**Hand-over note after the visit to a household-goods chain**

They want a round robot vacuum cleaner for small flats with hard floors and short-pile rugs, for buyers who won't pay for a premium machine. They would take 50,000 a year. Our cost must stay under 38 euros with battery, without the dock.

**Use**
- Body at most 340 mm across, soft parts excepted. It must pass under furniture 90 mm off the floor and weigh at most 2.2 kg.
- It cleans up to the skirting board, with 700 Pa of suction on the high setting.
- It holds 0.15 litre of dirt and is emptied without tools.
- The exhaust is filtered to class E10 and carries an air ionizer, which is on their box.
- 90 minutes on hard floor at low suction; at least 0.2 m/s.
- It crosses sills of 10 mm, stays off stairs, and notices furniture at a push of 5 N.
- A hand leaning anywhere on top, 50 N, does no harm.
- At most 65 dB(A). Expect hair, grit and damp.
- Safety to IEC 60335-2-2.

**Must fit what they already sell**
- Battery pack: 11.1 V, 1,500 mAh, 72 x 57 x 19 mm. The owner changes it with a screwdriver.
- Dock: two contacts 62 mm apart that touch from below, about 40 mm behind the front edge; infrared beacon at 38 kHz.
- Adapter: 19 V, 0.6 A, barrel plug 5.5 x 2.1 mm. A full charge within 8 hours.
- Clip-on mop plate: two pins 120 mm apart, for 12 mm sockets.

**Who makes it**
We are a small-appliance maker with a moulding hall, a toolroom and assembly lines. Around us are the usual suppliers: die casters, turning and milling shops, sheet-metal and press shops, tube benders, spring winders, rubber and foam converters, platers, electronics assemblers, and catalogues of motors, switches and fasteners.

---

## What the battery and the sofa leave

The pack holds 11.1 V x 1.5 Ah = 16.7 Wh. Ninety minutes therefore allow a mean of 11 W at the very most. My budget at low suction is fan 3, wheels 2.7, brushes 1.6, ionizer 0.5 and controller 0.8, in all 8.6 W. With 82 % of the charge usable, that lasts 95 minutes.

A deck at 71 mm leaves room for a beacon receiver on top. The load cases are a 10 mm sill, a knock on the bumper, and 50 N from a hand. A palm's middle stays some 35 mm inside the rim, so it can be right above one wheel or the caster; elsewhere near the rim it can tip the robot onto its underside.

## What cost and power rule out

| Choice | Alternative | Why it loses |
|---|---|---|
| Suction mouth 61 x 12.5 with two side brushes | Roller brush | Its drive takes some 4 W, so the mean becomes 12.6 W; it also adds a motor and a gearbox |
| Wheel encoders, bumper and infrared sensors | Laser turret | About 20 mm on a 71 mm deck makes 91 mm; it is also the dearest sensor |
| Bin lifted out through a lid | Drawer in the tail | It pushes the fan aside and is pulled out level, with the dirt against its inlet |
| Wheels on sprung arms | Fixed axle | The floor is 10 mm up, so on a sill the body could hang with its wheels in the air |

The price is rug cleaning: nothing beats the pile.

The bin sits in the middle, the fan behind it and the battery in front. The brushes turn at x ±83, y 86 and sweep a radius of 72, so their tips reach 41 mm beyond the rim diagonally ahead, but only 5 mm straight to the side.

## The gearbox is the suspension

Each wheel hangs on its gear case, which swings about the motor's axis, 44 mm ahead of the axle. It drops 28 degrees, or 20 mm, and then trips a switch that stops the drives.

The spring pulls with 8.3 N at 19.2 mm above the pivot: 8.3 x 19.2 / 44 = 3.6 N at the tyre. Each wheel carries about 7 N, so the arm rests on its upper stop. Thrust works against that. It lifts the tail above (7 - 3.6) x 44 / 36 = 4.2 N, or 0.12 N m; the module's own weight lowers this to about 0.10.

Three spur stages, 12:48, 12:48 and 12:40, give 53.3:1. At 4,640 rpm the 60 mm wheel turns at 87 rpm, which is 0.27 m/s. The rated 0.08 N m needs 0.08 / 53.3 / 0.73 = 2.1 mN m from the motor; a 1.5 W motor at 5,000 rpm gives 2.9. At the peak of 0.3 N m the last mesh carries 0.3 / 0.016 = 19 N, about 18 MPa at the root of the acetal pinion. Nylon and acetal alternate along the train.

With a hand above it, one wheel carries 57 N. The case then presses its stop with (57 - 3.6) x 44 / 27 = 87 N. A fin on the hood passes this on to the top shell.

## Over the sill

A roller 17 mm across can't climb a 10 mm edge, which is higher than its axle. So the caster fork's underside is a cone from 4 to 15.5 mm above the floor; it rides up the edge and lifts the roller. The rear boss, 6.5 mm up, has a 12 degree bevel in front. I estimate that the tyres need a friction of 0.6 for that. To climb the edge themselves, both at once, they need more: they touch it 48 degrees from their lowest point, as cos 48° = 20 / 30, and tan 48° = 1.1. A coarser tread or a slanting approach has to be worked out.

The mouth's frame and channel also hang 6.5 mm up, but have no bevel in the model yet. Once the caster and the brush hubs are down behind a sill under about 25 mm wide, frame and channel strike it 3.5 mm below its top. They need a ramp in front.

## From mouth to exhaust

Air enters the bin through a rubber flap that throws the dirt back inside. It passes a 0.2 mm mesh and then the pleated filter. The room before the mesh is about 110 x (41 x 37 + 22 x 14) = 0.20 litre, less the corners.

The bin's outlet leans 10 degrees. Its gasket is squeezed by 1 mm, so the faces touch only in the last 1 / sin 10° = 6 mm of the way down, and the foam isn't dragged.

A 56 mm impeller at 13,000 rpm has a tip speed of 38 m/s; half of 1.2 x 38² is 870 Pa. The fan hangs on three rubber grommets.

## Feeling walls and stairs

The bumper moves 3 mm and trips its switches at 1.5. Its two springs, at 0.175 N/mm each, then push with 2 x 0.175 x 6.5 = 2.3 N. The receiver sits on the bumper, so furniture too low for it also trips the switches.

Three infrared pairs look through the bumper's window. Six sensors watch the floor, four in front and one behind each wheel. The foremost look down 20 mm ahead of the caster's contact, which leaves 75 ms at full speed. That is short, and a robot that falls downstairs can hit someone, so the motors mustn't coast: as soon as one sensor loses the floor, the controller shorts both wheel motors through their H-bridges, which brakes them. If the caster still runs over the edge in the test, the top speed has to come down towards 0.2 m/s, which gives 20 / 0.2 = 100 ms.

## Pieces and processes

At 50,000 a year, moulds pay for themselves: screw posts, snaps and ribs come free with each shot. They ask for 0.6 to 1 degree of draft, and 3.5 where steel shuts on steel.

| Pieces | Material | Process |
|---|---|---|
| Chassis, shells, bumper, cases, hoods, wheels, fan housing, impeller | ABS | Moulded |
| Bin and its cover | Clear ABS | Moulded, so the dirt shows |
| Window, button, receiver lens | PC | Moulded |
| First and output gears, roller | PA6 | Moulded |
| Second gear, pinion, caster fork | Acetal | Moulded |
| Brush hubs; coarse filter | PP | Moulded over tufts; over mesh |
| Tyres, mouth blade | TPE | Moulded |
| Caster stem | Steel | Cold-headed, zinc-plated |
| Charging pads | Brass | Stamped, nickel-plated |
| Springs | Stainless and spring steel | Coiled |
| Gaskets, pads; flap, buffers; washers | Foam; EPDM; felt | Die-cut |
| Boards | FR4 | Etched, reflowed |

Motors, brush gearmotors, filter, switches, floor sensors, latch, jack, ionizer and bushes are bought.

## Power and leads

The main board lies over the battery bay, with keyed plugs, most of them along its edges. Leads to the tail run in slotted ribs between bin well and wheel hoods. The pack feeds through a 3 A fuse and a rocker switch. The charger gives 0.3 A: 1.5 / 0.3 = 5 hours, plus the tail of the charge.

## Assembly and service

Nearly everything drops into the chassis from above: wheel modules, springs, hoods, brush drives, fan, duct, main board and wall sensor boards. The top shell, built up with lid and deck, takes seven screws from below. The bumper goes on from the front and is held by a strip with five screws.

The owner lifts out the bin and pulls off the brushes. Two screws free the battery, and its coupling comes out with it. The fan housing is welded, so it is replaced whole.

## Check

| Target | Verdict |
|---|---|
| 340 mm across | Met: 302 over the window |
| 90 mm high | Met: 79.3 at the receiver |
| 2.2 kg | 1.9 estimated; to be weighed |
| 0.15 litre, no tools | Met: about 0.19; push latch, lift-out bin |
| 700 Pa | To be tested; 870 is before losses |
| Skirting board | To be tested: alongside a wall the bristles reach only 5 mm beyond the rim |
| E10, ionizer | Ionizer fitted. E10 missed: the filter is rated at 5.3 cm/s, at which its 60 cm² of pleats pass 60 x 5.3 = 320 cm³/s, only 0.4 m/s in the mouth; the air here is faster. Before release it needs a medium that holds E10 at the real speed, which may cost suction, and as much more pleated area as the bin can spare above 0.15 litre; the flow has to be measured first. Filter and seals are then to be tested |
| 90 minutes | 95 calculated; to be tested. High suction on carpet gives about 55 |
| 0.2 m/s | Met at 11.1 V: 0.27; at the pack's lowest 9 V about 0.27 x 9 / 11.1 = 0.22, to be measured |
| 10 mm sill | Missed as drawn on narrow sills: the mouth needs a ramp. The tyres' grip is to be worked out, then all to be tested; 12 needs more grip |
| Stairs | To be tested: 75 ms is short |
| 5 N push | 2.3 from the springs; the switches add some, to be tested |
| 50 N hand | To be tested |
| 65 dB(A), hair, grit and damp, IEC 60335-2-2 | To be tested |
| Pack, dock, plug, mop plate | Met: bay 88 x 59 x 20, pads 62 apart and about 40 behind the front edge, 5.5 x 2.1 jack, 12 mm sockets 120 apart; reception of the beacon to be tested |
| Charge in 8 hours | About 5 to 6 calculated; to be tested |
| 38 euros | Not costed, so a priced parts list is needed before release; served by leaving out roller and turret, and by moulded ABS |

Other weak spots: hard thrust lifts the tail, and the deck gives an estimated 0.4 mm at the lid's hinges, more after creep. The first calls for softer wheel springs or a lower pivot, the second for ribs or screws closer to the hinges. The model doesn't yet have the mouth's ramp, nor the filter's new medium and added pleated area.

design.py (build123d, millimetres) builds the pieces and their assembly, and ends with product, the parts list, where each made piece names the folder of its shop programs. Its other words: bodies: what moves as one, the first standing still; joins: how the copies of a body hold; joints: a tree, each at 0 in the pose drawn; stops: copies that meet at the end of a range; couples: gears, screws, belts and cables; followers: pushed along until they touch; rolls: how it runs on the floor; springs: their two ends; cables: drawn only; order: each copy with the way it comes from, and how far; show: about six seconds of the product at work; along: threaded on before the wire is fixed; limbs: a latch, tab or flap that bends as part of its piece; yearly: how many are made in a year; spec: the ratings, loads, sizes and flows of such a product; drives: what moves each axis. Part 1 of 4:

FILE: design.py
"""Round robot vacuum cleaner with two side brushes, a lift-out bin and an ionizer. +y is forward, +x its right."""

from functools import cache
from math import acos, atan2, cos, degrees, dist, hypot, pi, radians, sin, sqrt, tan

from build123d import *


# Mouldings and their screws
SKIN, WALL, THIN = 2.8, 2, 1.6
DRAFT, DEEP, SHUT = 1, 0.6, 3.5  # DEEP: draft of tall walls and of ribs; SHUT: lean of an edge at which steel shuts on steel
COVE, SMALL_COVE = WALL / 2, THIN / 2  # radii of inside corners
SCREW, SMALL_SCREW = 2.6, 2.2
PILOT, SMALL_PILOT = 2.05, 1.75
CLEAR, SMALL_CLEAR = 2.9, 2.5
BOSS, SMALL_BOSS = 5.4, 4.8
PIN, PIN_TIGHT, PIN_FREE = 2, 1.97, 2.15
SIDES = (1, -1)  # right, left

# Body
R = 150
FLOOR, SKIRT, SEAM, SHOULDER, RIM, TOP = 10, 19.5, 27, 66.5, 70.5, 71
FLAT_R, FRONT_R, RIM_R, DECK_R = 118, 138, 135, 131
PLATE, PLATE_TOP, PLATE_R = 65, 67, 142  # the top shell's plate under the deck
GAP_Y, GAP, GAP_SLANT = -7, 8, 25  # the rear shell's ends, and the gap to the bumper
VENT_AT, VENT_STEP, VENT_W, VENT_H, VENT_Z, VENT_PITCH = -97, 12.4, 27, 3.4, 35, 7.4
JACK_AT, JACK_W, JACK_H, JACK_R = -30, 13, 12, 149.7  # its face lies flush in the wall
JACK_L, JACK_BODY, JACK_PEG, JACK_PEG_R = 14, 12, 2.5, 141
CASE_SCREWS = [(138, -13), (-138, -13), (63, -124), (-84, -110), (77, 68), (-77, 68)]
TOWER_TOP = 56
MID_SCREW, MID_SEAT, MID_TOP = (0, -52.5), 14.6, 21.4  # it holds the bin well down, under the filter's collar

# Underside
REAR_BOSS, REAR_BOSS_D, REAR_BOSS_Z = (0, -100), 73, 6.5
RAMP_Y, RAMP_L, RAMP = -78, 16, 12  # the boss's front is bevelled by RAMP degrees, so that it slides over a sill
MOP_HOLES = [(60, -78), (-60, -78)]
ROCKER, ROCKER_SEAT, ROCKER_THROW, ROCKER_CUT = (84, -58), 15.4, 18, (13, 19.2)  # cut-out of a KCD1 rocker
PAD_X, PAD_Y, PAD_W, PAD_L, PAD_T, PAD_TAB, PAD_BEND = 31, 110, 14.5, 20, 0.3, 5, 0.4
EYES = [*((a, 131, 20) for a in (36, 77, 103, 144)), *((a, 141.5, 24) for a in (-13.5, 193.5))]  # floor sensors: angle, radius, height of the seat
EYE_EAR = 8
MOUTH_Y, MOUTH_W, MOUTH_L, CHANNEL_EAR, CHANNEL_SEAT = 14, 61, 12.5, 39, 17
MOUTH_Z, MOUTH_FRAME_T = 6.5, 2.5
STRIP_SCREWS = [(-52.5, 25.5), (-30.5, 1.5), (0, 1.5), (30.5, 1.5), (52.5, 25.5)]
BLADE_T, BLADE_Z, BLADE_BOSS = 1, 1, 4.4
BAY_Y, BAY_W, BAY_L, BAY_TOP = 60.5, 88, 59, 32.2
HATCH_W, HATCH_L, HATCH_T, HATCH_SCREWS, HATCH_EAR = 92, 70, 2.2, [(60, 65), (-52, 70)], 14.4
PACK, PACK_X = (72, 57, 19), -7  # three 18650 cells and their protection board
PACK_PLUG, COUPLING, COUPLING_SIZE = (40, 43), (37.5, 64.5), (10, 25, 7.5)  # a lead from the main board ends beside the pack, in a coupling that comes out with it
LANES, KEEPERS, KEEPER_FLOOR, KEEPER_TOP = (66, 70.5), (-36, 19.5), 41.5, 51  # forks that hold the leads between bin well and wheel hood

# Caster
CASTER_Y, CASTER_D, CASTER_ROOF, CASTER_TOP = 115, 37, 24, 34
TRAIL, ROLLER_D, ROLLER_W, STEM_D, STEM_FOOT = 7.5, 17, 14, 4, 19.4

# Side brushes
BRUSH_X, BRUSH_Y, BRUSH_R, BRUSH_Z, HUB_D, SOCKET_R, TUFT_D = 83, 86, 72, 9, 26, 23, 3
BRUSH_POSE, RAKE = {1: 75, -1: 154}, 15  # RAKE: the arms point so far down
DISH_R, DISH_Z, FELT_T, BRUSH_HEX = 31, 16, 2, 4
HUB_FOOT, HUB_TOP, BEAD_Z, BEAD_BITE = -5.3, 5.3, 4.1, 0.3
GEARBOX_Z, GEARBOX_TURN, GEARBOX_OFFSET, GEARBOX_EAR, GEARBOX_SEAT = 19, 10, 19, 17.5, 23

# Wheel modules, drawn from the pivot: u forward, v up, w outward from the motor's face
WHEEL_D, WHEEL_W, WHEEL_X, AXLE_Y, WHEEL_RIM, WHEEL_BARB, WHEEL_WEB, TREADS = 60, 16, 106.5, -2, 51, 0.6, 9.8, 24
PIVOT_Y, PIVOT_Z, ARM_X, DROP = 42, 36, 88, 28
FINE, COARSE, PINION_Z, WHEEL_Z, OUTPUT_Z, SHIFT = 0.5, 0.8, 12, 48, 40, 0.3  # modules and teeth
FIRST_AT, PEG_AT, PEG_R, PEG_D = 145, 80, 19.5, 5
CASE_T, CASE_SPLIT, CASE_W, CASE_R, CASE_HUB_R = 1.8, 8.7, 17.5, 15, 19.2
FIRST_W, SECOND_W, OUTPUT_W, INNER_BUSH_W, BUSH_W, HEX_W = 2.3, 5.8, 9.9, 5.7, 15.7, 23  # where each gear starts
JOURNAL_D, STUB_D, OUTPUT_HEX, GEAR_PIN_W, GEAR_PIN_L = 27.6, 6, 6, -0.2, 18
BUSH_D, INNER_BUSH_D, BUSH_PLAY = 8, 6, 0.16  # the journals' play leaves room for the nylon to swell
MOTOR_D, MOTOR_L, MOTOR_BOSS, MOTOR_HOLES, TAPPED = 24.4, 31, 6.4, 17, 4  # face of a size 370 motor
WELL_IN, WELL_STEP, WELL_OUT, WELL_REAR, WELL_FRONT, HOOD_TOP = 74, 109, 126.5, 38.8, 59.5, 62.8
HOOD_SCREWS, HOOD_EAR = [(100, -45.5), (67.5, 12), (96, 66)], 3
SPRING_X, ANCHOR_Y, ANCHOR_L, WHEEL_SPRING_D, WHEEL_WIRE = 81.5, -31, 4, 7, 0.7  # ANCHOR_Y: the edge on which the hook bears
STRIKER_D, DROP_X, DROP_Z, DROP_PRESS, DROP_EAR, DROP_NOTCH = 4.6, 82.5, 24.4, 3, 8, 24  # wheel-drop switches

# Bumper
BUMPER_R, BUMPER_TOP, BUMP, SWITCH_TRAVEL = 149.5, 72, 3, 4
STRIP_R, STRIP_Z, STRIP_BOSS_R, STRIP_ANGLES = 141.4, 20, 145, (20, 55, 90, 125, 160)
TAB_ANGLES = (9, 38, 72, 108, 142, 171)
GUIDE_X, GUIDE_Y, GUIDE_D, GUIDE_SLOT, BUMPER_LIFT = 118.6, 71.5, 5, 4, 2.2
BUFFER_R, BUFFER_ANGLES, BUFFER_Z, BUFFER = 139, (78, 102), 31, (6, 12, 6)  # rubber blocks on which a knock ends
PUSH_Z, PUSH_SPRING_X, PUSH_SPRING_Y, PUSH_SWITCH_X, PUSH_SWITCH_Y = 40, 47, (116, 138), 59, (108.5, 122.5, 131.5)
WINDOW_Z, WINDOW_H, WINDOW_END, PANEL_H, PANEL_END = 45, 28, 9, 19, 22
STAKES, HOOK_X, HOOK_Y, HOOK_H, HOOK_END = (-122, -72, -26, 26, 72, 122), 145, 15, 5, 34  # studs along the window, and a hook at each end
LOOK_R, LOOK_ANGLES, LOOK_Z, LOOK_SIZE, LOOK_HOLES = 127.5, (46, 90, 134), 42, (25, 13), 9.5  # wall sensors
LOOK_APART, LOOK_NOSE = 7.2, 145.7
RECEIVER_Y, RECEIVER_D, RECEIVER_TOP, RECEIVER_SEAT, RECEIVER_SCREW = 136, 18.5, 79.3, 64, (14.5, 138)
RECEIVER_FLANGE = 69.6

# Deck, button and lid
LID_Y, FRAME_R, FRAME_W, FRAME_X, FRAME_FRONT, FRAME_FLANGE = -7, 94, 6, 65.5, 72, 4.2
DECK_SCREWS = [(side * x, y) for side in SIDES for x, y in ((36, 90), (93, 76), (100, -62), (48, -112))]  # the front pair holds the deck down at the lid's hinges
DECK_SEAT = 62.5
BUTTON_Y, BUTTON_W, BEZEL_W, BUTTON_BOARD_Z, BUTTON_SCREW_X, BUTTON_PLAY, KEY_TRAVEL = 97, 26, 1.5, 59, 18, 0.3, 0.25
LID_OPEN, LID_PUSH, LID_GAP = 90, 0.5, 0.7  # LID_PUSH: so far past shut, in degrees, the lid trips its latch
HINGE_Y, HINGE_Z, NECK_X, NECK_T, NECK_R, TOE_R, LID_PIN_L = 75, 63.5, 48, 7.5, (12.5, 16.7), 21, 32
COIL_WIRE, COIL_R, COIL_TURNS, COIL_PITCH, COIL_X, COIL_LEG = 1, 2.8, 13.75, 1.1, 31.8, 9
LID_PAD, LID_PAD_Y = (60, 15, 7.5), 16.5
LATCH_Y, LATCH_SIZE, JAW_TRAVEL = -77, (12, 16), 1.6

# Bin
BIN_W, BIN_REAR, BIN_STEP, BIN_FRONT = 114, -48, 1.5, 24
BIN_Z, BIN_LEDGE, BIN_TOP, COVER_Z, BIN_LIFT = 17, 40, 59.5, 61, 140
BIN_GATE = (0, -23)  # the well has a pocket under the scar of the bin's sprue
WELL_LEDGE, WELL_BACK, WELL_GAP, BIN_LEAD, WELL_LEAD = 38, -62.4, 2.6, 5.5, 2.2  # the last two: chamfers that lead the bin past the ledge
BIN_HINGE, BIN_LUGS, LUG_W, COVER_OPEN = (63, 60.6), (-26, -2), 4, 270  # the cover swings round until it lies against the bin
CATCH_X, CATCH_Z, CATCH_BITE = -BIN_W / 2 - 2.8, 48, 0.8
HANDLE_Y, HANDLE_Z, HANDLE_W, HANDLE_L, HANDLE_T, HANDLE_PIN = -16, 64.7, 62, 30, 4, 1.5  # hinged over the bin's centre of mass
HEPA_Z, HEPA_SIZE, HEPA_Y = 39.5, (60, 28, 7.6), -56
LEAN, COLLAR_Y = 10, -59  # the outlet's sealing face leans back, so that it meets its gasket only in the last 6 of the way down
GRILLE_Z, GRILLE_Y, MESH_T, MESH_W, MESH_FOOT, MESH_FRONT = 57.3, -42.5, 0.2, 100, 21, 18
INLET, FLAP_PEG, FLAP_PEGS = (7.8, 16.8), 2, [(x, 18.6) for x in (-27, -9, 9, 27)]

# Fan
FAN_Y, FAN_Z, FAN_SPLIT, IMPELLER_D, IMPELLER_Z, FAN_EYE, BLADES, BLADE_H = -108, 24, 38.8, 56, 27.8, 26, 9, 7.2
FAN_MOTOR_D, FAN_MOTOR_L, FAN_MOTOR_HOLES, OUTLET = 28, 14, 16, (-41.5, -22, -26)
FAN_EARS, GROMMET_H, EYELET_D = [(42.5, 4), (-50, 8), (26, -28.5)], 5, 3.8
DUCT_BACK, DUCT_END, DUCT_Z, DUCT_EARS = -68.2, -126, 42.4, [(40, -75), (-40, -75)]
IONIZER, IONIZER_Z, EMITTER, EMITTER_Z, EMITTER_HOLE = (-88, -70), 18, (-30, -139.5), 27, 2.55

# Main board
BOARD_T, BOARD_Y, BOARD_Z, BOARD_SIZE = 1.6, 65, 40, (96, 68)
BOARD_SCREWS = [(side * 33, y) for side in SIDES for y in (43, 84)]
EDGE_X, EDGE_Y = 43.5, 94.5
SERIES = {  # JST: pitch, room beyond the end pins, width, the header's height, and that with its plug
    "XH": (2.5, 2.45, 5.7, 6, 8), "EH": (2.5, 2.5, 3.8, 6, 8), "PH": (2, 1.95, 4.5, 6, 8), "ZH": (1.5, 1.5, 3.5, 4.5, 5.6)}
SOCKETS = {  # series, ways, x, y, turn; sockets that take the same plug have the same pin-out
    "battery": ("XH", 3, *PACK_PLUG, 90), "rocker": ("XH", 2, EDGE_X, 52, 90), "jack": ("EH", 2, EDGE_X, 61, 90),
    "right wheel": ("PH", 5, 31, 35.5, 0), "left wheel": ("PH", 5, -EDGE_X, 40, -90),
    "fan": ("PH", 4, -EDGE_X, 52.5, -90), "ionizer": ("PH", 2, -EDGE_X, 62, -90),
    "right brush": ("PH", 2, EDGE_X, 84, 90), "left brush": ("PH", 2, -EDGE_X, 84, -90),
    "floor 1": ("PH", 3, EDGE_X, 72, 90), "floor 4": ("PH", 3, -EDGE_X, 72, -90),
    "right bump": ("ZH", 2, EDGE_X, 92, 90), "left bump": ("ZH", 2, -EDGE_X, 92, -90),
    "wall 1": ("PH", 3, 34.5, EDGE_Y, 180), "floor 2": ("PH", 3, 25, EDGE_Y, 180), "pads": ("EH", 2, 16, EDGE_Y, 180),
    "wall 2": ("PH", 3, 7, EDGE_Y, 180), "button": ("ZH", 5, -31, 35.5, 0), "receiver": ("ZH", 3, -8, EDGE_Y, 180),
    "floor 3": ("PH", 3, -24.5, EDGE_Y, 180), "wall 3": ("PH", 3, -34, EDGE_Y, 180),
    "right drop": ("ZH", 2, 20.5, 35.5, 0), "left drop": ("ZH", 2, -29.6, 68, -90), "floor 5": ("PH", 3, 12, 35.5, 0), "floor 6": ("PH", 3, -21.5, 72.5, 180)}
PLUG_H = SERIES["PH"][4]
BUTTON_LEAD, LOOK_LEAD = (0, -7.5), (0, -4.5)  # where a lead enters these small boards
RECEIVER_PLUG = 141  # y of the plug under the receiver board, which frees the bumper


# Sketches and features

def polar(r, angle, at=(0, 0)):
    return at[0] + r * cos(radians(angle)), at[1] + r * sin(radians(angle))


def bearing(a, b):
    return degrees(atan2(b[1] - a[1], b[0] - a[0]))


def corner(a, b, opposite):
    """The angle between two sides of a triangle."""
    return degrees(acos((a * a + b * b - opposite * opposite) / (2 * a * b)))


def both(points):
    return [(side * x, y) for side in SIDES for x, y in points]


def plan(*corners):
    """A polygon; a third number rounds that corner."""
    with BuildSketch() as sketch:
        Polygon(*[c[:2] for c in corners], align=None)
        for x, y, r in (c for c in corners if len(c) > 2 and c[2]):
            fillet(sketch.vertices().sort_by_distance((x, y, 0))[0], r)
    return sketch.sketch


def rect(w, l, r=0, at=(0, 0), turn=0):
    with BuildSketch() as sketch:
        with Locations(at):
            RectangleRounded(w, l, r, rotation=turn) if r else Rectangle(w, l, rotation=turn)
    return sketch.sketch


def span(x0, x1, y0, y1, r=0):
    return rect(abs(x1 - x0), abs(y1 - y0), r, ((x0 + x1) / 2, (y0 + y1) / 2))


def disc(d, at=(0, 0)):
    with BuildSketch() as sketch:
        with Locations(at):
            Circle(d / 2)
    return sketch.sketch


def link(a, b, w):
    """A bar with round ends from a to b."""
    with BuildSketch() as sketch:
        with Locations(((a[0] + b[0]) / 2, (a[1] + b[1]) / 2)):
            SlotCenterToCenter(dist(a, b), w, rotation=bearing(a, b))
    return sketch.sketch


def hexagon(flats):
    with BuildSketch() as sketch:
        RegularPolygon(flats / 2, 6, major_radius=False)
    return sketch.sketch


def rise(sketch, z0, z1, slope=0):
    """The sketch extruded from z0 to z1; it narrows toward z1 by the draft angle slope."""
    way = 1 if z1 > z0 else -1
    with BuildPart() as body:
        extrude(Pos(0, 0, z0) * sketch, amount=abs(z1 - z0), dir=(0, 0, way))
        if slope:
            draft([f for f in body.faces() if abs(f.normal_at().Z) < 0.5], Plane((0, 0, z0), z_dir=(0, 0, way)), slope)
    return body.part


def level(shape, z):
    """The edges that lie at the height z."""
    return shape.edges().filter_by_position(Axis.Z, z - 0.01, z + 0.01)


def cup(sketch, z0, z1, slope, r):
    """As rise, with the edge at z1 rounded."""
    with BuildPart() as body:
        add(rise(sketch, z0, z1, slope))
        fillet(level(body, z1), r)
    return body.part


def across(sketch, x0, x1, slope=0):
    """A sketch in y and z, extruded along x."""
    return Plane.YZ * rise(sketch, x0, x1, slope)


def along(sketch, y0, y1, slope=0):
    """A sketch in x and z, extruded along y."""
    return Plane.XZ * rise(sketch, -y0, -y1, slope)


def post(d, at, z0, z1, slope=0):
    """A round boss or hole, d across at z0."""
    plane = Plane((*at, z0), x_dir=(1, 0, 0), z_dir=(0, 0, z1 - z0))
    high = abs(z1 - z0)
    return Solid.make_cone(d / 2, d / 2 - high * tan(radians(slope)), high, plane) if slope else Solid.make_cylinder(d / 2, high, plane)


def turned(*profile, at=(0, 0), seam=90):
    """A profile of (r, z) revolved about z."""
    with BuildPart() as body:
        revolve(Pos(*at) * Rot(0, 0, seam) * (Plane.XZ * plan(*profile)), Axis((*at, 0), (0, 0, 1)))
    return body.part


def pilot(d, at, z0, z1, slope=0):
    """A bore with a lead-in at z0."""
    lead = 0.3 if z1 > z0 else -0.3
    return turned((0, z0), (d / 2 + 0.3, z0), (d / 2, z0 + lead), (d / 2 - abs(z1 - z0) * tan(radians(slope)), z1), (0, z1), at=at)


def pair(*solids):
    """The right-hand features and their mirror images."""
    return [*solids, *(s.mirror(Plane.YZ) for s in solids)]


def union(solids):
    return solids[0].fuse(*solids[1:])


def cut(*solids):
    add(list(solids), mode=Mode.SUBTRACT)


def rooted(body, solids, r=SMALL_COVE):
    """Adds features to the body that is being built, with a radius at their roots."""
    add(solids)
    fillet(body.edges(Select.NEW), r)


def radial(angle, r):
    """A frame on the rim whose x points outward."""
    return Rot(0, 0, angle) * Pos(r, 0, 0)


def behind(y):
    """All that lies behind the slanted ends of the rear shell, with those ends at y on the rim."""
    far, near = y - 15 * tan(radians(GAP_SLANT)), y + 25 * tan(radians(GAP_SLANT))
    return plan((-R - 15, -R - 15), (R + 15, -R - 15), (R + 15, far), (R - 25, near), (25 - R, near), (-R - 15, far))


def leaning(y):
    """All that lies behind the leaning plane which passes y at the middle of the bin's outlet."""
    run = 45 * tan(radians(LEAN))
    return across(plan((y + run, HEPA_Z - 45), (y - run, HEPA_Z + 45), (-R, HEPA_Z + 45), (-R, HEPA_Z - 45)), -R, R)


def gear_outline(module, teeth, shift, backlash=0):
    """Involute teeth of 20 degrees, the first on the x axis."""
    pitch, alpha = module * teeth / 2, radians(20)
    base, tip, root = pitch * cos(alpha), pitch + module * (1 + shift), pitch - module * (1.25 - shift)
    involute = lambda a: tan(a) - a
    half = lambda r: degrees((module * (pi / 2 + 2 * shift * tan(alpha)) - backlash) / (2 * pitch) + involute(alpha) - involute(acos(min(base / r, 1))))
    foot, step = max(base, root), 360 / teeth
    flank = [(r, half(r)) for r in (foot, 0.6 * foot + 0.4 * tip, tip)]
    edges = []
    for k in range(teeth):
        up, down = ([polar(r, k * step + way * a) for r, a in flank] for way in (-1, 1))
        gap = [polar(root, k * step + flank[0][1]), polar(root, (k + 1) * step - flank[0][1])]
        edges += [Edge.make_three_point_arc(*up), Edge.make_line(up[2], down[2]), Edge.make_three_point_arc(*down[::-1]), Edge.make_line(*gap)]
        if foot > root:
            edges += [Edge.make_line(down[0], gap[0]), Edge.make_line(gap[1], polar(foot, (k + 1) * step - flank[0][1]))]
    return Face(Wire(edges))


# Places that follow from the sizes

AXLE = (AXLE_Y - PIVOT_Y, WHEEL_D / 2 - PIVOT_Z)
FINE_CENTRES, COARSE_CENTRES = FINE * (PINION_Z + WHEEL_Z) / 2, COARSE * (PINION_Z + OUTPUT_Z) / 2
FIRST = polar(FINE_CENTRES, FIRST_AT)
SECOND = polar(COARSE_CENTRES, bearing(AXLE, FIRST) + corner(COARSE_CENTRES, dist(AXLE, FIRST), FINE_CENTRES), AXLE)
PEG = polar(PEG_R, PEG_AT)
CASE_EARS = [(polar(CASE_HUB_R + 2.6, 170, AXLE), AXLE), (polar(CASE_R + 2.6, -100), (0, 0)), (polar(CASE_HUB_R + 4.5, 80, AXLE), SECOND)]
MOTOR_SCREWS = [polar(MOTOR_HOLES / 2, FIRST_AT + way * 90) for way in SIDES]
WINDOW_FRONT = PIVOT_Y + polar(hypot(*AXLE), bearing((0, 0), AXLE) + DROP)[0] + CASE_HUB_R
SPRING_Z = PIVOT_Z + PEG[1]
WHEEL_SPRING_Y = ANCHOR_Y - WHEEL_WIRE
WHEEL_SPRING_L = PIVOT_Y + PEG[0] + PEG_D / 2 + WHEEL_WIRE - WHEEL_SPRING_Y  # over the hooks, which bear on the far sides of anchor and peg
STRIKER_DOWN = polar(hypot(*SECOND), bearing((0, 0), SECOND) + DROP, (PIVOT_Y, PIVOT_Z))
DROP_Y, DROP_TIP = STRIKER_DOWN[0], STRIKER_DOWN[1] - STRIKER_D / 2 + DROP_PRESS
DROP_SCREW = (DROP_X, DROP_Y - DROP_EAR)
BRUSH_MOTOR = polar(GEARBOX_OFFSET, 180 - GEARBOX_TURN, (BRUSH_X, BRUSH_Y))
GEARBOX_SCREWS = [polar(GEARBOX_EAR, way * 90 - GEARBOX_TURN, BRUSH_MOTOR) for way in SIDES]
EYE_SCREWS = [(polar(r - EYE_EAR, a), z + 4) for a, r, z in EYES]
LOOK_POSTS = [polar(way * LOOK_HOLES, a + 90, polar(LOOK_R + 2.5, a)) for a in LOOK_ANGLES for way in SIDES]
STRIP_BOSSES = [polar(STRIP_BOSS_R, a) for a in STRIP_ANGLES]
FAN_POSTS = [(x, FAN_Y + y) for x, y in FAN_EARS]
FAN_SEAT = FAN_SPLIT - WALL / 2 - GROMMET_H / 2
IONIZER_SCREWS = [(IONIZER[0], IONIZER[1] + way * 19) for way in SIDES]
SWITCH_SCREW = (PUSH_SWITCH_X, PUSH_SWITCH_Y[0] + 3.5)
BIN_MID = (BIN_REAR + BIN_FRONT) / 2
SUPPORT_Y = COLLAR_Y - WALL / cos(radians(LEAN))
DUCT_Y = SUPPORT_Y - 3 / cos(radians(LEAN))
ROCK = round(degrees(BUMP / 2 / GUIDE_X), 2)
SADDLES = (COIL_X - 3.2, NECK_X + NECK_T + 0.3)


# Chassis

def chassis_hull(inset, top=SEAM):
    """The outside of the chassis, or what lies inset from it."""
    bottom = [(0, FLOOR + inset), (FLAT_R - 0.2 * inset, FLOOR + inset)]
    with BuildPart() as hull:
        add(turned(*bottom, (147 - 0.4 * inset, SKIRT + inset), (R - 0.1 - 1.1 * inset, 22.5 + 0.5 * inset),
                   (R - 1.1 * inset, SEAM), (R - 1.1 * inset, SEAM + 60), (0, SEAM + 60)))
        add(rise(behind(GAP_Y - 1.1 * inset), SEAM, 0, DEEP) + rise(behind(GAP_Y - 1.1 * inset), SEAM, SEAM + 60), mode=Mode.INTERSECT)
        edge = FRONT_R - 0.1 - 1.1 * inset
        knee = FLOOR + inset + (edge - bottom[1][0]) * (SKIRT - FLOOR) / (147 - 0.4 * inset - bottom[1][0])
        add(turned(*bottom, (edge, knee, inset / 2), (edge + 0.1, SEAM), (edge + 0.1, SEAM + 60), (0, SEAM + 60)))
        boss, foot = REAR_BOSS_D / 2 - inset, REAR_BOSS_Z + inset
        rooted(hull, turned((0, foot), (boss, foot, inset / 2), (boss + 0.5, 20), (0, 20), at=REAR_BOSS))
        cut(across(plan((RAMP_Y, 0), (RAMP_Y + RAMP_L, 0), (RAMP_Y + RAMP_L, foot + RAMP_L * tan(radians(RAMP))), (RAMP_Y, foot)), -boss, boss))
        add(pair(rise(rect(PAD_W + 8 - 2 * inset, PAD_L + 7 - 2 * inset, 3 - inset, (PAD_X, PAD_Y)), 18, FLOOR + inset, 2)))
        cut(post(3 * R, (0, 0), top, SEAM + 70))
    return hull.part


def hatch_outline(grow):
    ears = [link(at, (at[0] / 2, at[1]), 12 + 2 * grow) for at in HATCH_SCREWS]
    return rect(HATCH_W + 2 * grow, HATCH_L + 2 * grow, 12 + grow, (0, BAY_Y)) + ears


def lone_pockets(grow):
    """The pockets of the rocker, the mop plate's pins and the case screws, or their outsides grow further in."""
    return [rise(rect(16.6 + 2 * grow, 22.6 + 2 * grow, 1 + grow, ROCKER), FLOOR - 1, ROCKER_SEAT + grow, DRAFT),
            *(cup(disc(12 + 2 * grow, at), FLOOR - 1, FLOOR + 8 + grow, DRAFT, COVE + grow) for at in MOP_HOLES),
            *(post(7 + 1.6 * grow, at, FLOOR - 1, TOWER_TOP - WALL + grow, DEEP) for at in CASE_SCREWS)]


def chassis_pockets(grow):
    """The other pockets of the underside, or their outsides grow further in."""
    with BuildPart() as bay:
        add(cup(rect(BAY_W + 2 * grow, BAY_L + 2 * grow, 2 + grow, (0, BAY_Y)), FLOOR - 1, BAY_TOP + grow, DEEP, COVE + grow))
        add(rise(hatch_outline(0.2 + grow), FLOOR - 1, FLOOR + HATCH_T + grow, DRAFT))
        if grow:
            fillet(level(bay, FLOOR + HATCH_T + grow).filter_by(lambda e: abs(e.center().X) < BAY_W / 2 + grow and abs(e.center().Y - BAY_Y) < BAY_L / 2 + grow), SMALL_COVE)
    return [
        bay.part,
        *(post(9.8 + 2 * grow, at, FLOOR - 1, HATCH_EAR + grow, DRAFT) for at in HATCH_SCREWS),
        cup(disc(CASTER_D + 0.4 + 2 * grow, (0, CASTER_Y)), FLOOR - 1, CASTER_ROOF + grow, DEEP, COVE + grow / 2),
        *(turned((0, FLOOR - 1), (DISH_R + 2.5 + grow / 5, FLOOR - 1 + grow), (16 + grow / 5, DISH_Z + grow), (0, DISH_Z + grow), at=at)
          for at in both([(BRUSH_X, BRUSH_Y)])),
        *(radial(a, r) * rise(rect(7.4 + 2 * grow, 20.6 + 2 * grow, 1 + grow), FLOOR - 1, z - WALL + grow, DRAFT) for a, r, z in EYES),
        post(16 + 2 * grow, MID_SCREW, FLOOR - 1, MID_SEAT - WALL + grow, 20)]


def well_outline(inset):
    """The right wheel's well and hood, where the two meet."""
    i = inset
    return plan((WELL_IN + i, i - WELL_REAR, 4 - i), (WELL_OUT - i, i - WELL_REAR, 4 - i), (WELL_OUT - i, WELL_REAR - i, 3 - i),
                (WELL_STEP - i, WELL_REAR - i), (WELL_STEP - i, WELL_FRONT - i, 3 - i), (WELL_IN + i, WELL_FRONT - i, 3 - i))


def arm_bearings():
    """The two bores in which the right arm swings."""
    return [across(disc(JOURNAL_D + 0.3, (PIVOT_Y, PIVOT_Z)), WELL_IN - 1, WELL_IN + 3),
            across(disc(STUB_D + 0.3, (PIVOT_Y, PIVOT_Z)), WELL_STEP - 3, WELL_STEP + 2)]


def floor_steps():
    """The label's recess, and the shallow bed for a mop plate."""
    with BuildSketch() as bed:
        with BuildLine():
            Polyline((55, -47), (125, -145), (-125, -145), (-55, -47))
            ThreePointArc((-55, -47), (0, -34), (55, -47))
        make_face()
        fillet([v for v in bed.vertices() if v.Y > -60], 70)
        add(disc(REAR_BOSS_D + 5, REAR_BOSS), mode=Mode.SUBTRACT)
    skin = turned((0, 0), (146, 0), (146, SKIRT - 0.6), (144, SKIRT - 0.6), (FLAT_R, FLOOR + 0.4), (0, FLOOR + 0.4))
    return [rise(bed.sketch, 5, 25) & skin, rise(rect(60, 31, 2, REAR_BOSS), 5, REAR_BOSS_Z + 0.3)]


def shell_edge(z):
    """The radius at which the top shell's end walls stop, at the height z."""
    return FRONT_R + 0.2 + (PLATE - z) * tan(radians(SHUT))


def lead_keeper(y, root):
    """A rib beside the right wheel's well, with a slot for each lane of leads."""
    x0 = LANES[0] - 3.2
    fork = rise(span(x0, WELL_IN - 0.6, y - 0.55, y + 0.55), KEEPER_TOP, PIVOT_Z - 1, -DEEP) + rise(span(x0 - 0.3, WELL_IN + 1, y - 0.8, y + 0.8, 0.5), PIVOT_Z - 1, root, -DEEP)
    return fork - [rise(rect(2.5, 6, 0, (x, y)), KEEPER_FLOOR, KEEPER_TOP + 1, -DRAFT) for x in LANES]


@cache
def make_chassis():
    root = FLOOR - 3
    posts = [
        *((BOSS, PILOT, at, PIVOT_Z) for at in both(HOOD_SCREWS[:2])),
        *((BOSS, PILOT, at, FAN_SEAT) for at in FAN_POSTS),
        *((BOSS, PILOT, at, DUCT_Z) for at in DUCT_EARS),
        *((BOSS, PILOT, at, IONIZER_Z + 3) for at in IONIZER_SCREWS),
        *((SMALL_BOSS, SMALL_PILOT, at, DROP_Z - 4) for at in both([DROP_SCREW])),
        *((SMALL_BOSS, SMALL_PILOT, at, CHANNEL_SEAT) for at in both([(CHANNEL_EAR, MOUTH_Y)])),
        *((4.5, SMALL_PILOT, at, PUSH_Z - 3) for at in both([SWITCH_SCREW]))]
    pocket_posts = [  # these stand on the pockets of brushes, caster and floor sensors
        *((BOSS, PILOT, at, PIVOT_Z) for at in both(HOOD_SCREWS[2:])),
        *((BOSS, PILOT, at, GEARBOX_SEAT) for at in both(GEARBOX_SCREWS)),
        *((SMALL_BOSS, SMALL_PILOT, at, z) for at, z in EYE_SCREWS),
        *((4.5, SMALL_PILOT, at, LOOK_Z) for at in LOOK_POSTS)]
    peg_posts = [(SMALL_BOSS, JACK_PEG + 0.1, polar(JACK_PEG_R, JACK_AT), SEAM), (SMALL_BOSS, EMITTER_HOLE, EMITTER, EMITTER_Z)]
    x, (y0, _) = PUSH_SPRING_X, PUSH_SPRING_Y
    with BuildPart() as chassis:
        add(chassis_hull(0))
        cut(chassis_hull(SKIN, SEAM + 1))
        # pocket walls, wheel wells, posts and ribs
        well = rise(well_outline(0), PIVOT_Z, root, -DEEP) - rise(well_outline(THIN), PIVOT_Z, root, DEEP) - arm_bearings()
        well -= rise(rect(8, 3, 0, (WELL_IN, DROP_NOTCH)), PIVOT_Z - 3, PIVOT_Z + 1, -DRAFT)
        anchor = rise(span(SPRING_X - 0.7, SPRING_X + 0.7, ANCHOR_Y - 2, ANCHOR_Y + 19), SPRING_Z - 4, root, -DEEP)
        funnel = plan((x - 3.4, y0), (x + 3.4, y0), (x + 3.4, y0 + 3.5), (x + 4.6, y0 + 6), (x - 4.6, y0 + 6), (x - 3.4, y0 + 3.5))
        seat = rise(span(x - 4.8, x + 4.8, y0 - 1.4, y0 + 5) - funnel, PUSH_Z + 4 + BUMPER_LIFT, root, -DEEP)
        rear_keeper, front_keeper = (lead_keeper(y, root) for y in KEEPERS)
        standing = [*pair(well, anchor, seat, front_keeper), *lone_pockets(WALL), *(post(d, at, top, root, -DEEP) for d, _, at, top in posts + peg_posts),
                    *(post(SMALL_BOSS, at, 16, root, -DEEP) for at in STRIP_SCREWS)]
        rooted(chassis, union(standing) & chassis_hull(WALL / 2, PLATE))
        cradle = rise(span(x - 0.6, x + 0.6, y0 - 0.5, y0 + 5), PUSH_Z - 3.1, root, -DEEP)
        shelf = rise(span(PUSH_SWITCH_X - 0.6, PUSH_SWITCH_X + 0.6, SWITCH_SCREW[1] + 1.6, PUSH_SWITCH_Y[1] + 1), PUSH_Z - 2.4, root, -DEEP)
        # each rib runs right into the post or wall that it braces; those under the bin well are low
        (duct_x, duct_y), hood_post = DUCT_EARS[0], HOOD_SCREWS[0]
        grid = [*(rise(rect(2 * WELL_IN + 1, 1.2, 0, (0, y)), 18, root, -DRAFT) for y in (-9, KEEPERS[0])),
                *pair(rise(span(duct_x - 0.6, duct_x + 0.6, duct_y, 0), 18, root, -DRAFT))]
        ribs = [union(grid) - rise(span(-BIN_W / 2 - 4.5, BIN_W / 2 + 4.5, WELL_BACK, BIN_FRONT), MID_SEAT, 19, -DRAFT),
                *pair(radial(bearing((0, 0), hood_post), 0) * rise(span(hypot(*hood_post) + 1.6, R - 1.5, -0.6, 0.6), SEAM - 2, root, -DRAFT)),
                radial(-48, 131) * rise(rect(35, 1.2), SEAM - 2, root, -DRAFT)]
        (eye_x, eye_y), eye_top = EYE_SCREWS[4]
        web = rise(span(WELL_OUT - 1, eye_x, eye_y - 2, eye_y + 2), eye_top - 0.5, root, -DEEP)
        ties = [radial(a, r) * rise(span(-EYE_EAR, -4.5, -2.1, 2.1), z, root, -DEEP) for a, r, z in EYES]
        ear, ear_post = HATCH_SCREWS[1], both(GEARBOX_SCREWS)[-1]
        ties += [rise(span(-9, 9, CASTER_Y + 14, FRONT_R - 1.5), CASTER_ROOF + WALL, root, -DEEP),
                 rise(span(-20, 20, CASTER_Y + 7.5, CASTER_Y + 15), EYES[1][2] - 0.5, root, -DEEP),
                 rise(link(ear, ear_post, 4) + span(ear[0], -BAY_W / 2, ear[1] - 5, ear[1] + 5), HATCH_EAR + WALL, root, -DEEP)]
        cheeks = [radial(JACK_AT, 0) * rise(span(137, 145.7, way * (JACK_BODY / 2 + 0.2), way * (JACK_BODY / 2 + 1.4)), SEAM + 8, root, -DEEP) for way in SIDES]
        inner = [*chassis_pockets(WALL), *pair(cradle, shelf, web, rear_keeper), *ribs, *ties, *cheeks,
                 *(post(d, at, top, root, -DEEP) for d, _, at, top in pocket_posts), *(post(BOSS, at, 22, root, -DEEP) for at in HATCH_SCREWS)]
        add(union(inner) & chassis_hull(WALL / 2, PLATE))
        rooted(chassis, [post(8, (0, CASTER_Y), CASTER_TOP, CASTER_ROOF + 1, -DRAFT), *(post(BOSS, at, BOARD_Z, BAY_TOP + 1, -DRAFT) for at in BOARD_SCREWS)])
        add(pair(rise(link((SPRING_X, ANCHOR_Y + 0.7), (SPRING_X, ANCHOR_Y + ANCHOR_L), 1.4), SPRING_Z - 4, HOOD_TOP - 2, DEEP)))
        # front wall, open toward sensors, springs and switches
        wall = turned((FRONT_R - 2.2, SEAM), (FRONT_R, SEAM), (FRONT_R - 0.4, PLATE), (FRONT_R - 1.8, PLATE), seam=-90)
        notch = lambda w, z: rise(rect(24, w), z, PLATE + 1, -DEEP)
        add(wall - rise(behind(GAP_Y - 2.2), SEAM - 1, PLATE + 1, -DEEP)
            - [radial(a, FRONT_R) * notch(41 if a == 90 else 18, LOOK_Z - 1) for a in LOOK_ANGLES]
            - pair(rise(span(x - 5, PUSH_SWITCH_X + 6, 110, 140), PUSH_Z - 3.5, PLATE + 1, -DEEP)))
        # a gusset at each end of it meets the leaning edge of the top shell's end wall
        gusset = turned((FRONT_R - 1, SEAM), (shell_edge(SEAM) - 0.6, SEAM), (shell_edge(PLATE) - 0.7, PLATE), (FRONT_R - 1, PLATE), seam=-90)
        add((gusset & rise(behind(GAP_Y), SEAM, PLATE, DEEP)) - rise(behind(GAP_Y - 2.2), SEAM - 1, PLATE + 1, -DEEP))
        add([radial(a, BUFFER_R) * rise(span(-2, 0.04, -7, 7), SEAM, BUFFER_Z + 4, DEEP) for a in BUFFER_ANGLES])
        # tabs that the bumper strip hooks under, and ribs that locate the top shell
        add([radial(a, FRONT_R + 2.5) * rise(rect(7, 12, 1), SEAM, SEAM - WALL) for a in TAB_ANGLES])
        lip = turned((146.2, 21), (148, 21), (148, SEAM), (147.7, SEAM), (147.4, SEAM + 2), (146.4, SEAM + 2))
        add([lip & radial(a, 147) * rise(rect(8, 10), 20, SEAM + 3, DRAFT) for a in (-24, -42, -74, -122, -142, -156)])
        cut(*chassis_pockets(0), *lone_pockets(0))
        cut(*floor_steps())
        add(rise(rect(1.4, 20, 0, (PACK_X + PACK[0] / 2 + 1.2, BAY_Y)), BAY_TOP + 0.5, BAY_TOP - 10, DRAFT))  # keeps the pack off its lead
        # openings
        opening = plan((ARM_X - 1, -25), (104, -25), (104, -36.8), (124.3, -36.8), (124.3, 36.8), (104, 36.8), (104, WINDOW_FRONT), (ARM_X - 1, WINDOW_FRONT))
        cut(*pair(rise(opening, 5, 20), post(8.4, (BRUSH_X, BRUSH_Y), 5, GEARBOX_Z),
                  *(rise(rect(1.2, PAD_TAB + 0.4, 0, (PAD_X + way * (PAD_W / 2 + 0.2), PAD_Y)), 5, FLOOR + WALL + 1) for way in SIDES)),
            rise(rect(MOUTH_W + 3.5, MOUTH_L + 3.5, 3.7, (0, MOUTH_Y)), 5, FLOOR + WALL + 1),
            rise(rect(*ROCKER_CUT, 0, ROCKER), 5, 20), rise(rect(6.8, 13, 1, PACK_PLUG), BAY_TOP - 1, BAY_TOP + 3),
            pilot(STEM_D + 0.2, (0, CASTER_Y), CASTER_ROOF, CASTER_TOP + 1),
            *(radial(a, r) * rise(rect(5.2, 17.2), 5, z + 1) for a, r, z in EYES))
        cut(*(pilot(d, at, top, max(top - 6 * d, 16) if top > 25 else max(top - 6.8, FLOOR + THIN), DEEP) for _, d, at, top in posts + pocket_posts),
            *(pilot(d, at, top, top - 5) for _, d, at, top in peg_posts),
            *(pilot(PILOT, at, BOARD_Z, BAY_TOP + 0.9, DEEP) for at in BOARD_SCREWS),
            *(pilot(PILOT, at, HATCH_EAR, 23, DEEP) for at in HATCH_SCREWS),
            *(pilot(SMALL_PILOT, at, FLOOR, 18, DEEP) for at in STRIP_SCREWS),
            *(post(CLEAR, at, TOWER_TOP - 3, TOWER_TOP + 1) for at in CASE_SCREWS), post(CLEAR, MID_SCREW, FLOOR, MID_SEAT + 1))
    return chassis.part


@cache
def make_battery_cover():
    with BuildPart() as cover:
        extrude(hatch_outline(0), HATCH_T)
        add([post(9.4, at, 1, HATCH_EAR - FLOOR, DRAFT) for at in HATCH_SCREWS])
        cut(*(post(5.8, at, 0, 2.6, DRAFT) for at in HATCH_SCREWS), *(post(CLEAR, at, 0, 5) for at in HATCH_SCREWS))
    return cover.part


def strip_outline():
    half = [(33, -3.5), (38, -2), (68, 38), (57, 38), (33, 5.6)]
    return plan(*half, *((-x, y) for x, y in half[::-1]))


def blade_line(front, back):
    """A band along the rear edge of the mouth frame."""
    line = lambda d: [(-52.3 - 0.8 * d, 17 - 0.6 * d), (-38 - 0.5 * d, -2 - 0.9 * d), (-33 - 0.15 * d, -3.5 - d)]
    whole = lambda d: line(d) + [(-x, y) for x, y in line(d)[::-1]]
    return plan(*whole(back), *whole(front)[::-1])


@cache
def make_mouth_blade():
    with BuildPart() as blade:
        extrude(strip_outline() + blade_line(-1, 1.6), -BLADE_T, dir=(0, 0, 1))
        add(rise(blade_line(0.3, 1.6), -BLADE_T, BLADE_Z - FLOOR, DRAFT))
        with Locations(*STRIP_SCREWS):
            Hole(BLADE_BOSS / 2 + 0.05, 2)
    return blade.part


@cache
def make_mouth_frame():
    """Its bosses reach through the soft blade to the chassis."""
    with BuildPart() as frame:
        extrude(strip_outline(), -MOUTH_FRAME_T, dir=(0, 0, 1))
        add([post(BLADE_BOSS, at, 0, BLADE_T, DRAFT) for at in STRIP_SCREWS])
        with Locations(*STRIP_SCREWS):
            Hole(SMALL_CLEAR / 2, MOUTH_FRAME_T)
    return frame.part


def channel_bore(grow=0):
    return rise(rect(MOUTH_W + 2 * grow, MOUTH_L + 2 * grow, 2 + grow), MOUTH_Z, WELL_LEDGE, DEEP)


@cache
def make_suction_channel():
    outside = rect(MOUTH_W + 3.3, MOUTH_L + 3.3, 3.6)
    with BuildPart() as channel:
        add([rise(outside, CHANNEL_SEAT, WELL_LEDGE, DEEP), rise(outside, CHANNEL_SEAT, MOUTH_Z, DEEP)])
        add(rise(link((-CHANNEL_EAR, 0), (CHANNEL_EAR, 0), 7), CHANNEL_SEAT, CHANNEL_SEAT + WALL))
        cut(channel_bore(), *(post(SMALL_CLEAR, at, 0, 30) for at in both([(CHANNEL_EAR, 0)])))
    return channel.part


def pad_section(bent):
    """Half of a charging pad, cut across its tabs; the tab stands upright until it is bent over the floor."""
    t, r, x, floor = PAD_T, PAD_BEND, PAD_W / 2, SKIN
    if bent:
        return plan((0, -t), (x + t, -t, r + t), (x + t, floor + t, r + t), (x - 3, floor + t), (x - 3, floor), (x, floor, r), (x, 0, r), (0, 0))
    top = floor + 3 - 2 * r + pi / 2 * (r + t / 2)
    return plan((0, -t), (x + t, -t, r + t), (x + t, top), (x, top), (x, 0, r), (0, 0))


@cache
def make_charging_pad(bent=True):
    with BuildPart() as pad:
        extrude(rect(PAD_W - 2 * PAD_BEND - 0.6, PAD_L, 1), -PAD_T)
        add(pair(along(pad_section(bent), -PAD_TAB / 2, PAD_TAB / 2)))
    return pad.part


# Caster

FORK_CHEEK = ROLLER_W / 2 + 0.4
FORK_Z, FORK_SOLE_R, FORK_RIM = 4, 5, 15.5  # the fork's underside is a cone, which lifts the roller onto a sill


def fork_tunnel(grow):
    return rise(span(-FORK_CHEEK - grow, FORK_CHEEK + grow, -22, 3.8 + grow, 1 + grow), FORK_Z - 1, STEM_FOOT + grow, DEEP)


def fork_cone(inset):
    """The outside of the fork, or what lies inset from it. Its rim leans in a little, and the room inside it leans out."""
    r, roof = CASTER_D / 2 - 1 - inset, STEM_FOOT + THIN
    return turned((0, FORK_Z + inset), (FORK_SOLE_R - 0.4 * inset, FORK_Z + inset), (r, FORK_RIM + 0.4 * inset, inset), (r + (0.1 if inset else -0.1), roof), (0, roof))


@cache
def make_caster_fork():
    with BuildPart() as fork:
        add(fork_cone(0))
        lug = disc(6.4, (-TRAIL, ROLLER_D / 2)) + plan((-TRAIL - 3.15, 8), (3.15 - TRAIL, 8), (4.7 - TRAIL, FORK_RIM), (-TRAIL - 4.7, FORK_RIM))
        add(pair(across(lug, FORK_CHEEK - 1, FORK_CHEEK + 3) & rise(span(FORK_CHEEK - 1, FORK_CHEEK + 3, -20, 0), FORK_RIM, FORK_Z, DEEP)))
        cut(fork_cone(THIN))
        add(fork_tunnel(THIN) & fork_cone(THIN / 2))
        fillet(fork.edges(Select.NEW).filter_by(lambda e: e.center().Z < STEM_FOOT + 1), SMALL_COVE / 2)
        add(post(8, (0, 0), CASTER_ROOF - 0.05, STEM_FOOT + THIN - 0.5, -DRAFT))
        cut(fork_tunnel(0), pilot(STEM_D - 0.05, (0, 0), STEM_FOOT, CASTER_ROOF + 1), across(disc(PIN_TIGHT, (-TRAIL, ROLLER_D / 2)), -12, 12))
    return fork.part


@cache
def make_caster_roller():
    r, half = ROLLER_D / 2, ROLLER_W / 2
    with BuildPart() as roller:
        with BuildSketch(Plane.XZ):
            with BuildLine():
                ThreePointArc((r - 1.2, -half), (r, 0), (r - 1.2, half))
                Polyline((r - 1.2, half), (r - 2.6, half), (r - 2.8, 1), (2.9, 1), (2.7, half), (PIN_FREE / 2, half), (PIN_FREE / 2, -half),
                         (2.7, -half), (2.9, -1), (r - 2.8, -1), (r - 2.6, -half), (r - 1.2, -half))
            make_face()
        revolve()
    return roller.part


STEM_GROOVE, STEM_L = CASTER_TOP - STEM_FOOT + 0.2, 17.5


def stem_profile(groove=True):
    r = STEM_D / 2
    neck = [(r, STEM_GROOVE), (1.6, STEM_GROOVE), (1.6, STEM_GROOVE + 0.65), (r, STEM_GROOVE + 0.65)] if groove else []  # DIN 6799 3.2
    return [(0, -1.3), (2.9, -1.3), (3.2, -1), (3.2, 0), (r, 0), *neck, (r, STEM_L - 0.4), (r - 0.4, STEM_L), (0, STEM_L)]


@cache
def make_caster_stem():
    with BuildPart() as stem:
        with BuildSketch(Plane.XZ):
            Polygon(*stem_profile(), align=None)
        revolve()
    return stem.part


# Side brushes, drawn from the plane of the tufts' roots

TUFT_ROOT, TUFT_T = 2, 1.6
ARM_L = SOCKET_R - HUB_D / 2
BRUSH_ARM = Pos(HUB_D / 2, 0, -0.3) * Rot(0, RAKE, 0)  # x runs out along an arm, from the hub's rim
ARM_END = (BRUSH_ARM * Pos(ARM_L, 0, 0)).position

@cache
def make_tuft():
    """A tuft of nylon bristles."""
    strands, tip = 5, 4.2
    pitch = 2 * tip / strands
    ends = [p for k in range(strands) for p in ((BRUSH_R, k * pitch - tip + 0.2), (BRUSH_R, (k + 1) * pitch - tip - 0.2), (BRUSH_R - 24, ((k + 1) * pitch - tip) * 0.6))]
    mouth, level = ARM_END, TUFT_T / 2 - BRUSH_Z
    bend = (mouth.Z - level) / (1 - cos(radians(RAKE)))
    centre = (mouth.X + bend * sin(radians(RAKE)), level + bend)
    bow = (disc(2 * bend + TUFT_T, centre) - disc(2 * bend - TUFT_T, centre)) & span(mouth.X, centre[0], -BRUSH_Z - 1, 0)
    with BuildPart() as tuft:
        extrude(plan((SOCKET_R, -1.2), *ends[:-1], (SOCKET_R, 1.2)), 12, both=True)
        add(along(bow + span(centre[0], BRUSH_R + 1, -BRUSH_Z, TUFT_T - BRUSH_Z), -6, 6), mode=Mode.INTERSECT)
        add(BRUSH_ARM * across(disc(TUFT_D + 0.2), TUFT_ROOT, ARM_L + 1))
    return tuft.part


@cache
def make_brush_hub():
    """The hexagon drives it. Two fingers click into the shaft's groove, and let go at a pull of about 12 N."""
    r, flat, throat, arms = HUB_D / 2, BRUSH_HEX / 2 + 0.05, BRUSH_HEX / 2 - BEAD_BITE, [Rot(0, 0, a) * BRUSH_ARM for a in (0, 120, 240)]
    ramp = (flat + 0.1 - throat) / tan(radians(30))
    with BuildPart() as hub:
        add(turned((0, -3), (r - 3, -3), (r - 0.1, -1.4), (r, 0), (r - 0.1, 3), (r - 1.7, 3), (r - 1.9, -0.6), (r - 3.4, -1.2), (3.5, -1.2), (3.4, HUB_TOP), (0, HUB_TOP)))
        add([(arm * across(disc(5.6), -1.5, ARM_L + 1)) & post(2 * ARM_END.X, (0, 0), HUB_FOOT, HUB_TOP) for arm in arms])
        cut(*(arm * across(disc(TUFT_D + 0.2), TUFT_ROOT, ARM_L + 1) for arm in arms), rise(hexagon(2 * flat), -4, HUB_TOP + 1), post(9, (0, 0), -3, -2.6))
        bead = across(plan((flat + 0.1, BEAD_Z - 0.2 - ramp), (throat, BEAD_Z - 0.2), (throat, BEAD_Z + 0.2), (flat + 0.1, BEAD_Z + 0.2 + ramp)), -1.1, 1.1)
        add([bead, bead.mirror(Plane.XZ)])
        cut(*pair(rise(span(1.05, 2.05, -5, 5), 0.8, HUB_TOP + 1, -DEEP)))
    return hub.part


@cache
def make_felt_washer():
    with BuildPart() as washer:
        with BuildSketch():
            Circle(8)
            Circle(2.6, mode=Mode.SUBTRACT)
        extrude(amount=FELT_T)
    return washer.part


# Wheel modules

@cache
def case_outline(inset=0):
    """A lobe round each gear and round the spring's peg, each blended into the next."""
    lobes = [((0, 0), CASE_R, 6), (PEG, 5, 4), (FIRST, CASE_R, 6), (SECOND, CASE_R, 4), (AXLE, CASE_HUB_R, 11)]
    blends = []
    for (a, ra, r), (b, rb, _) in zip(lobes, lobes[1:] + lobes[:1]):
        blends.append(polar(ra + r, bearing(a, b) - corner(ra + r, dist(a, b), rb + r), a))
    with BuildSketch() as outline:
        with BuildLine():
            for k, (at, r, blend) in enumerate(lobes):
                start, end = bearing(at, blends[k - 1]), bearing(at, blends[k])
                CenterArc(at, r - inset, start, (end - start) % 360)
                start, end = bearing(blends[k], lobes[(k + 1) % len(lobes)][0]), bearing(blends[k], at)
                CenterArc(blends[k], blend + inset, start, (end - start) % 360)
        make_face()
    return outline.sketch


def case_ears(w0, w1):
    return [rise(link(at, polar(4.5, bearing(at, parent), at), 5.4), w0, w1, DRAFT) for at, parent in CASE_EARS]


def gear_room(w):
    return cup(case_outline(WALL), CASE_SPLIT, w, DRAFT, SMALL_COVE)


def motor_room():
    return post(MOTOR_D + 0.3, (0, 0), 0, -30, -DRAFT)


@cache
def make_gear_case(side=1):
    shoulder = WELL_IN + THIN + 0.3 - ARM_X
    with BuildPart() as case:
        add([rise(case_outline(), CASE_SPLIT, 0, DRAFT), *case_ears(CASE_SPLIT, CASE_SPLIT - WALL)])
        cut(gear_room(CASE_T))
        extrude(Pos(0, 0, CASE_SPLIT) * (case_outline(1.05) - case_outline(WALL)), 1.2)
        add([post(2 * CASE_R - 0.4, (0, 0), 0, shoulder, DRAFT), post(JOURNAL_D, (0, 0), shoulder, shoulder - 2.6, DRAFT),
             post(PEG_D, PEG, 0, shoulder + 0.3, DEEP), post(5, FIRST, 1, FIRST_W - 0.1), post(4.6, SECOND, 1, SECOND_W - 0.1, DRAFT),
             post(11.8, AXLE, 1, OUTPUT_W - 0.2, DRAFT), post(4.6, FIRST, 0.5, -1.5, DRAFT),
             post(STRIKER_D + 0.12, SECOND, 0.5, DROP_X - ARM_X - 2.5, DEEP)])  # it strikes the wheel-drop switch
        # the motor is centred by its boss
        cut(motor_room(), pilot(MOTOR_BOSS + 0.04, (0, 0), 0, 3), *(post(3.4, at, -1, 3) for at in MOTOR_SCREWS),
            pilot(PIN_TIGHT, FIRST, FIRST_W - 0.1, GEAR_PIN_W), pilot(PIN_TIGHT, SECOND, SECOND_W - 0.1, GEAR_PIN_W),
            post(8.7, AXLE, OUTPUT_W - 0.2, INNER_BUSH_W + 2.7, DRAFT), pilot(7.92, AXLE, INNER_BUSH_W + 2.8, INNER_BUSH_W), post(7, AXLE, INNER_BUSH_W, CASE_T, DRAFT),
            *(post(SMALL_CLEAR, at, 5, 10) for at, _ in CASE_EARS))
        if side < 0:
            mirror(about=Plane.XZ, mode=Mode.REPLACE)
    return case.part


@cache
def make_gear_cover(side=1):
    shoulder, pin_end = WELL_STEP - THIN - 0.3 - ARM_X, GEAR_PIN_W + GEAR_PIN_L + 0.1
    with BuildPart() as cover:
        add([rise(case_outline(), CASE_SPLIT, CASE_W, DRAFT), *case_ears(CASE_SPLIT, CASE_W)])
        cut(gear_room(CASE_W - CASE_T), rise(case_outline(0.95), CASE_SPLIT, CASE_SPLIT + 1.4))
        add([post(14.8, AXLE, CASE_W, HEX_W - 0.3, DRAFT), post(STUB_D + 3, (0, 0), CASE_W, shoulder), post(STUB_D, (0, 0), shoulder, shoulder + 2.8),
             post(5.2, FIRST, CASE_W - 1, SECOND_W + 3.9, DRAFT), post(5, SECOND, CASE_W - 1, BUSH_W - 0.25),
             *(post(4.6, at, CASE_W - 0.5, pin_end + 1.2, DRAFT) for at in (FIRST, SECOND))])
        cut(post(11.7, AXLE, BUSH_W, BUSH_W + 2.9, DRAFT), pilot(10.9, AXLE, BUSH_W + 2.8, BUSH_W + 6), post(8.6, AXLE, BUSH_W, 30), post(3, (0, 0), BUSH_W, shoulder + 1, DRAFT),
            pilot(PIN + 0.2, FIRST, SECOND_W + 3.9, pin_end, DEEP), pilot(PIN + 0.05, SECOND, BUSH_W - 0.25, pin_end),
            *(pilot(SMALL_PILOT, at, CASE_SPLIT, CASE_W - 1.2, DEEP) for at, _ in CASE_EARS))
        if side < 0:
            mirror(about=Plane.XZ, mode=Mode.REPLACE)
    return cover.part


PINION_L = 4


@cache
def make_motor_pinion():
    """It is pressed on the knurl of the motor's shaft, whose tail stands on an anvil meanwhile."""
    with BuildPart() as pinion:
        extrude(gear_outline(FINE, PINION_Z, SHIFT), PINION_L, dir=(0, 0, 1))
        cut(pilot(PIN_TIGHT, (0, 0), 0, PINION_L + 1))
    return pinion.part


def compound_gear(face, module, length):
    """A wheel of the fine pitch with a pinion on its back, and a web between hub and rim."""
    with BuildPart() as gear:
        extrude(gear_outline(FINE, WHEEL_Z, -SHIFT, 0.1), face, dir=(0, 0, 1))
        extrude(Pos(0, 0, face) * gear_outline(module, PINION_Z, SHIFT), length - face, dir=(0, 0, 1))
        cut(turned((2.8, 0), (9.6, 0), (9.4, face - 1.7), (3, face - 1.7)), pilot(PIN + 0.1, (0, 0), 0, length + 1))
    return gear.part


@cache
def make_first_gear():
    return compound_gear(3, FINE, SECOND_W + 3.8 - FIRST_W)


@cache
def make_second_gear():
    return compound_gear(3.5, COARSE, BUSH_W - 0.4 - SECOND_W)


OUTPUT_FACE, HEX_END = 5.2, WHEEL_X + WHEEL_WEB - ARM_X - 0.7  # the wheel seats on the shoulder below the hexagon, clear of the gate's scar


@cache
def make_output_gear():
    z = lambda w: w - OUTPUT_W
    outer, inner = (BUSH_D - BUSH_PLAY) / 2, (INNER_BUSH_D - BUSH_PLAY) / 2
    with BuildPart() as gear:
        extrude(gear_outline(COARSE, OUTPUT_Z, -SHIFT, 0.12), OUTPUT_FACE, dir=(0, 0, 1))
        cut(turned((4.4, 0), (12.6, 0), (12.4, 1.4), (4.6, 1.4)), turned((4.8, OUTPUT_FACE), (12.6, OUTPUT_FACE), (12.4, 3.8), (5, 3.8)))
        add(turned((0, -5.5), (2.6, -5.5), (inner - 0.05, -5.1), (inner, 0), (4.7, 2), (4.7, z(BUSH_W) - 0.15), (outer, z(BUSH_W) - 0.15), (outer - 0.07, z(HEX_W)), (0, z(HEX_W))))
        add(rise(hexagon(OUTPUT_HEX), z(HEX_W), z(HEX_END), DEEP))
        cut(post(3.6, (0, 0), -5.5, 9, DEEP), pilot(PILOT, (0, 0), z(HEX_END), z(HEX_END) - 7.5, DEEP))
    return gear.part


@cache
def make_wheel():
    """The hexagon carries the torque; the screw only keeps the wheel on."""
    r, web, socket = WHEEL_RIM / 2, WHEEL_WEB, HEX_W + ARM_X - WHEEL_X
    barb = [(r, web - 0.4), (r + WHEEL_BARB, web + 0.3), (r + WHEEL_BARB, web + 1.7), (r, web + 2.4)]  # bites into the tyre
    with BuildPart() as wheel:
        add(turned((CLEAR / 2, web + WALL), (CLEAR / 2, socket), (5.3, socket), (5.4, web, COVE), (r - 1.8, web, COVE), (r - 1.6, 0), (r - 0.4, 0), (r - 0.1, 0.6), *barb,
                   (r - 0.06, WHEEL_W), (r - 1.7, WHEEL_W), (r - 1.8, web + WALL, COVE), (5.4, web + WALL, COVE), (5.3, WHEEL_W - 1), (4, WHEEL_W - 1), (3.9, web + WALL)))
        add([Rot(0, 0, a) * rise(span(4.8, r - 1, -0.6, 0.6), web + 1, WHEEL_W - 1.4, DRAFT) for a in range(0, 360, 60)])
        cut(rise(hexagon(OUTPUT_HEX + 0.1), socket, web, DEEP))
    return wheel.part


@cache
def make_tyre():
    r, pitch = WHEEL_D / 2, 360 / TREADS
    with BuildPart() as tyre:
        with BuildSketch():
            Circle(r)
            Circle(WHEEL_RIM / 2 - 0.6, mode=Mode.SUBTRACT)
        extrude(amount=WHEEL_W)
        for row in (0, 1):
            with BuildSketch(Plane.XY.offset(row * WHEEL_W / 2)):
                with PolarLocations(r, TREADS, row * pitch / 2):
                    Rectangle(3.2, 3)
            extrude(amount=WHEEL_W / 2, mode=Mode.SUBTRACT)
    return tyre.part


def hood_room():
    return cup(well_outline(THIN), PIVOT_Z, HOOD_TOP - THIN, DEEP, SMALL_COVE)
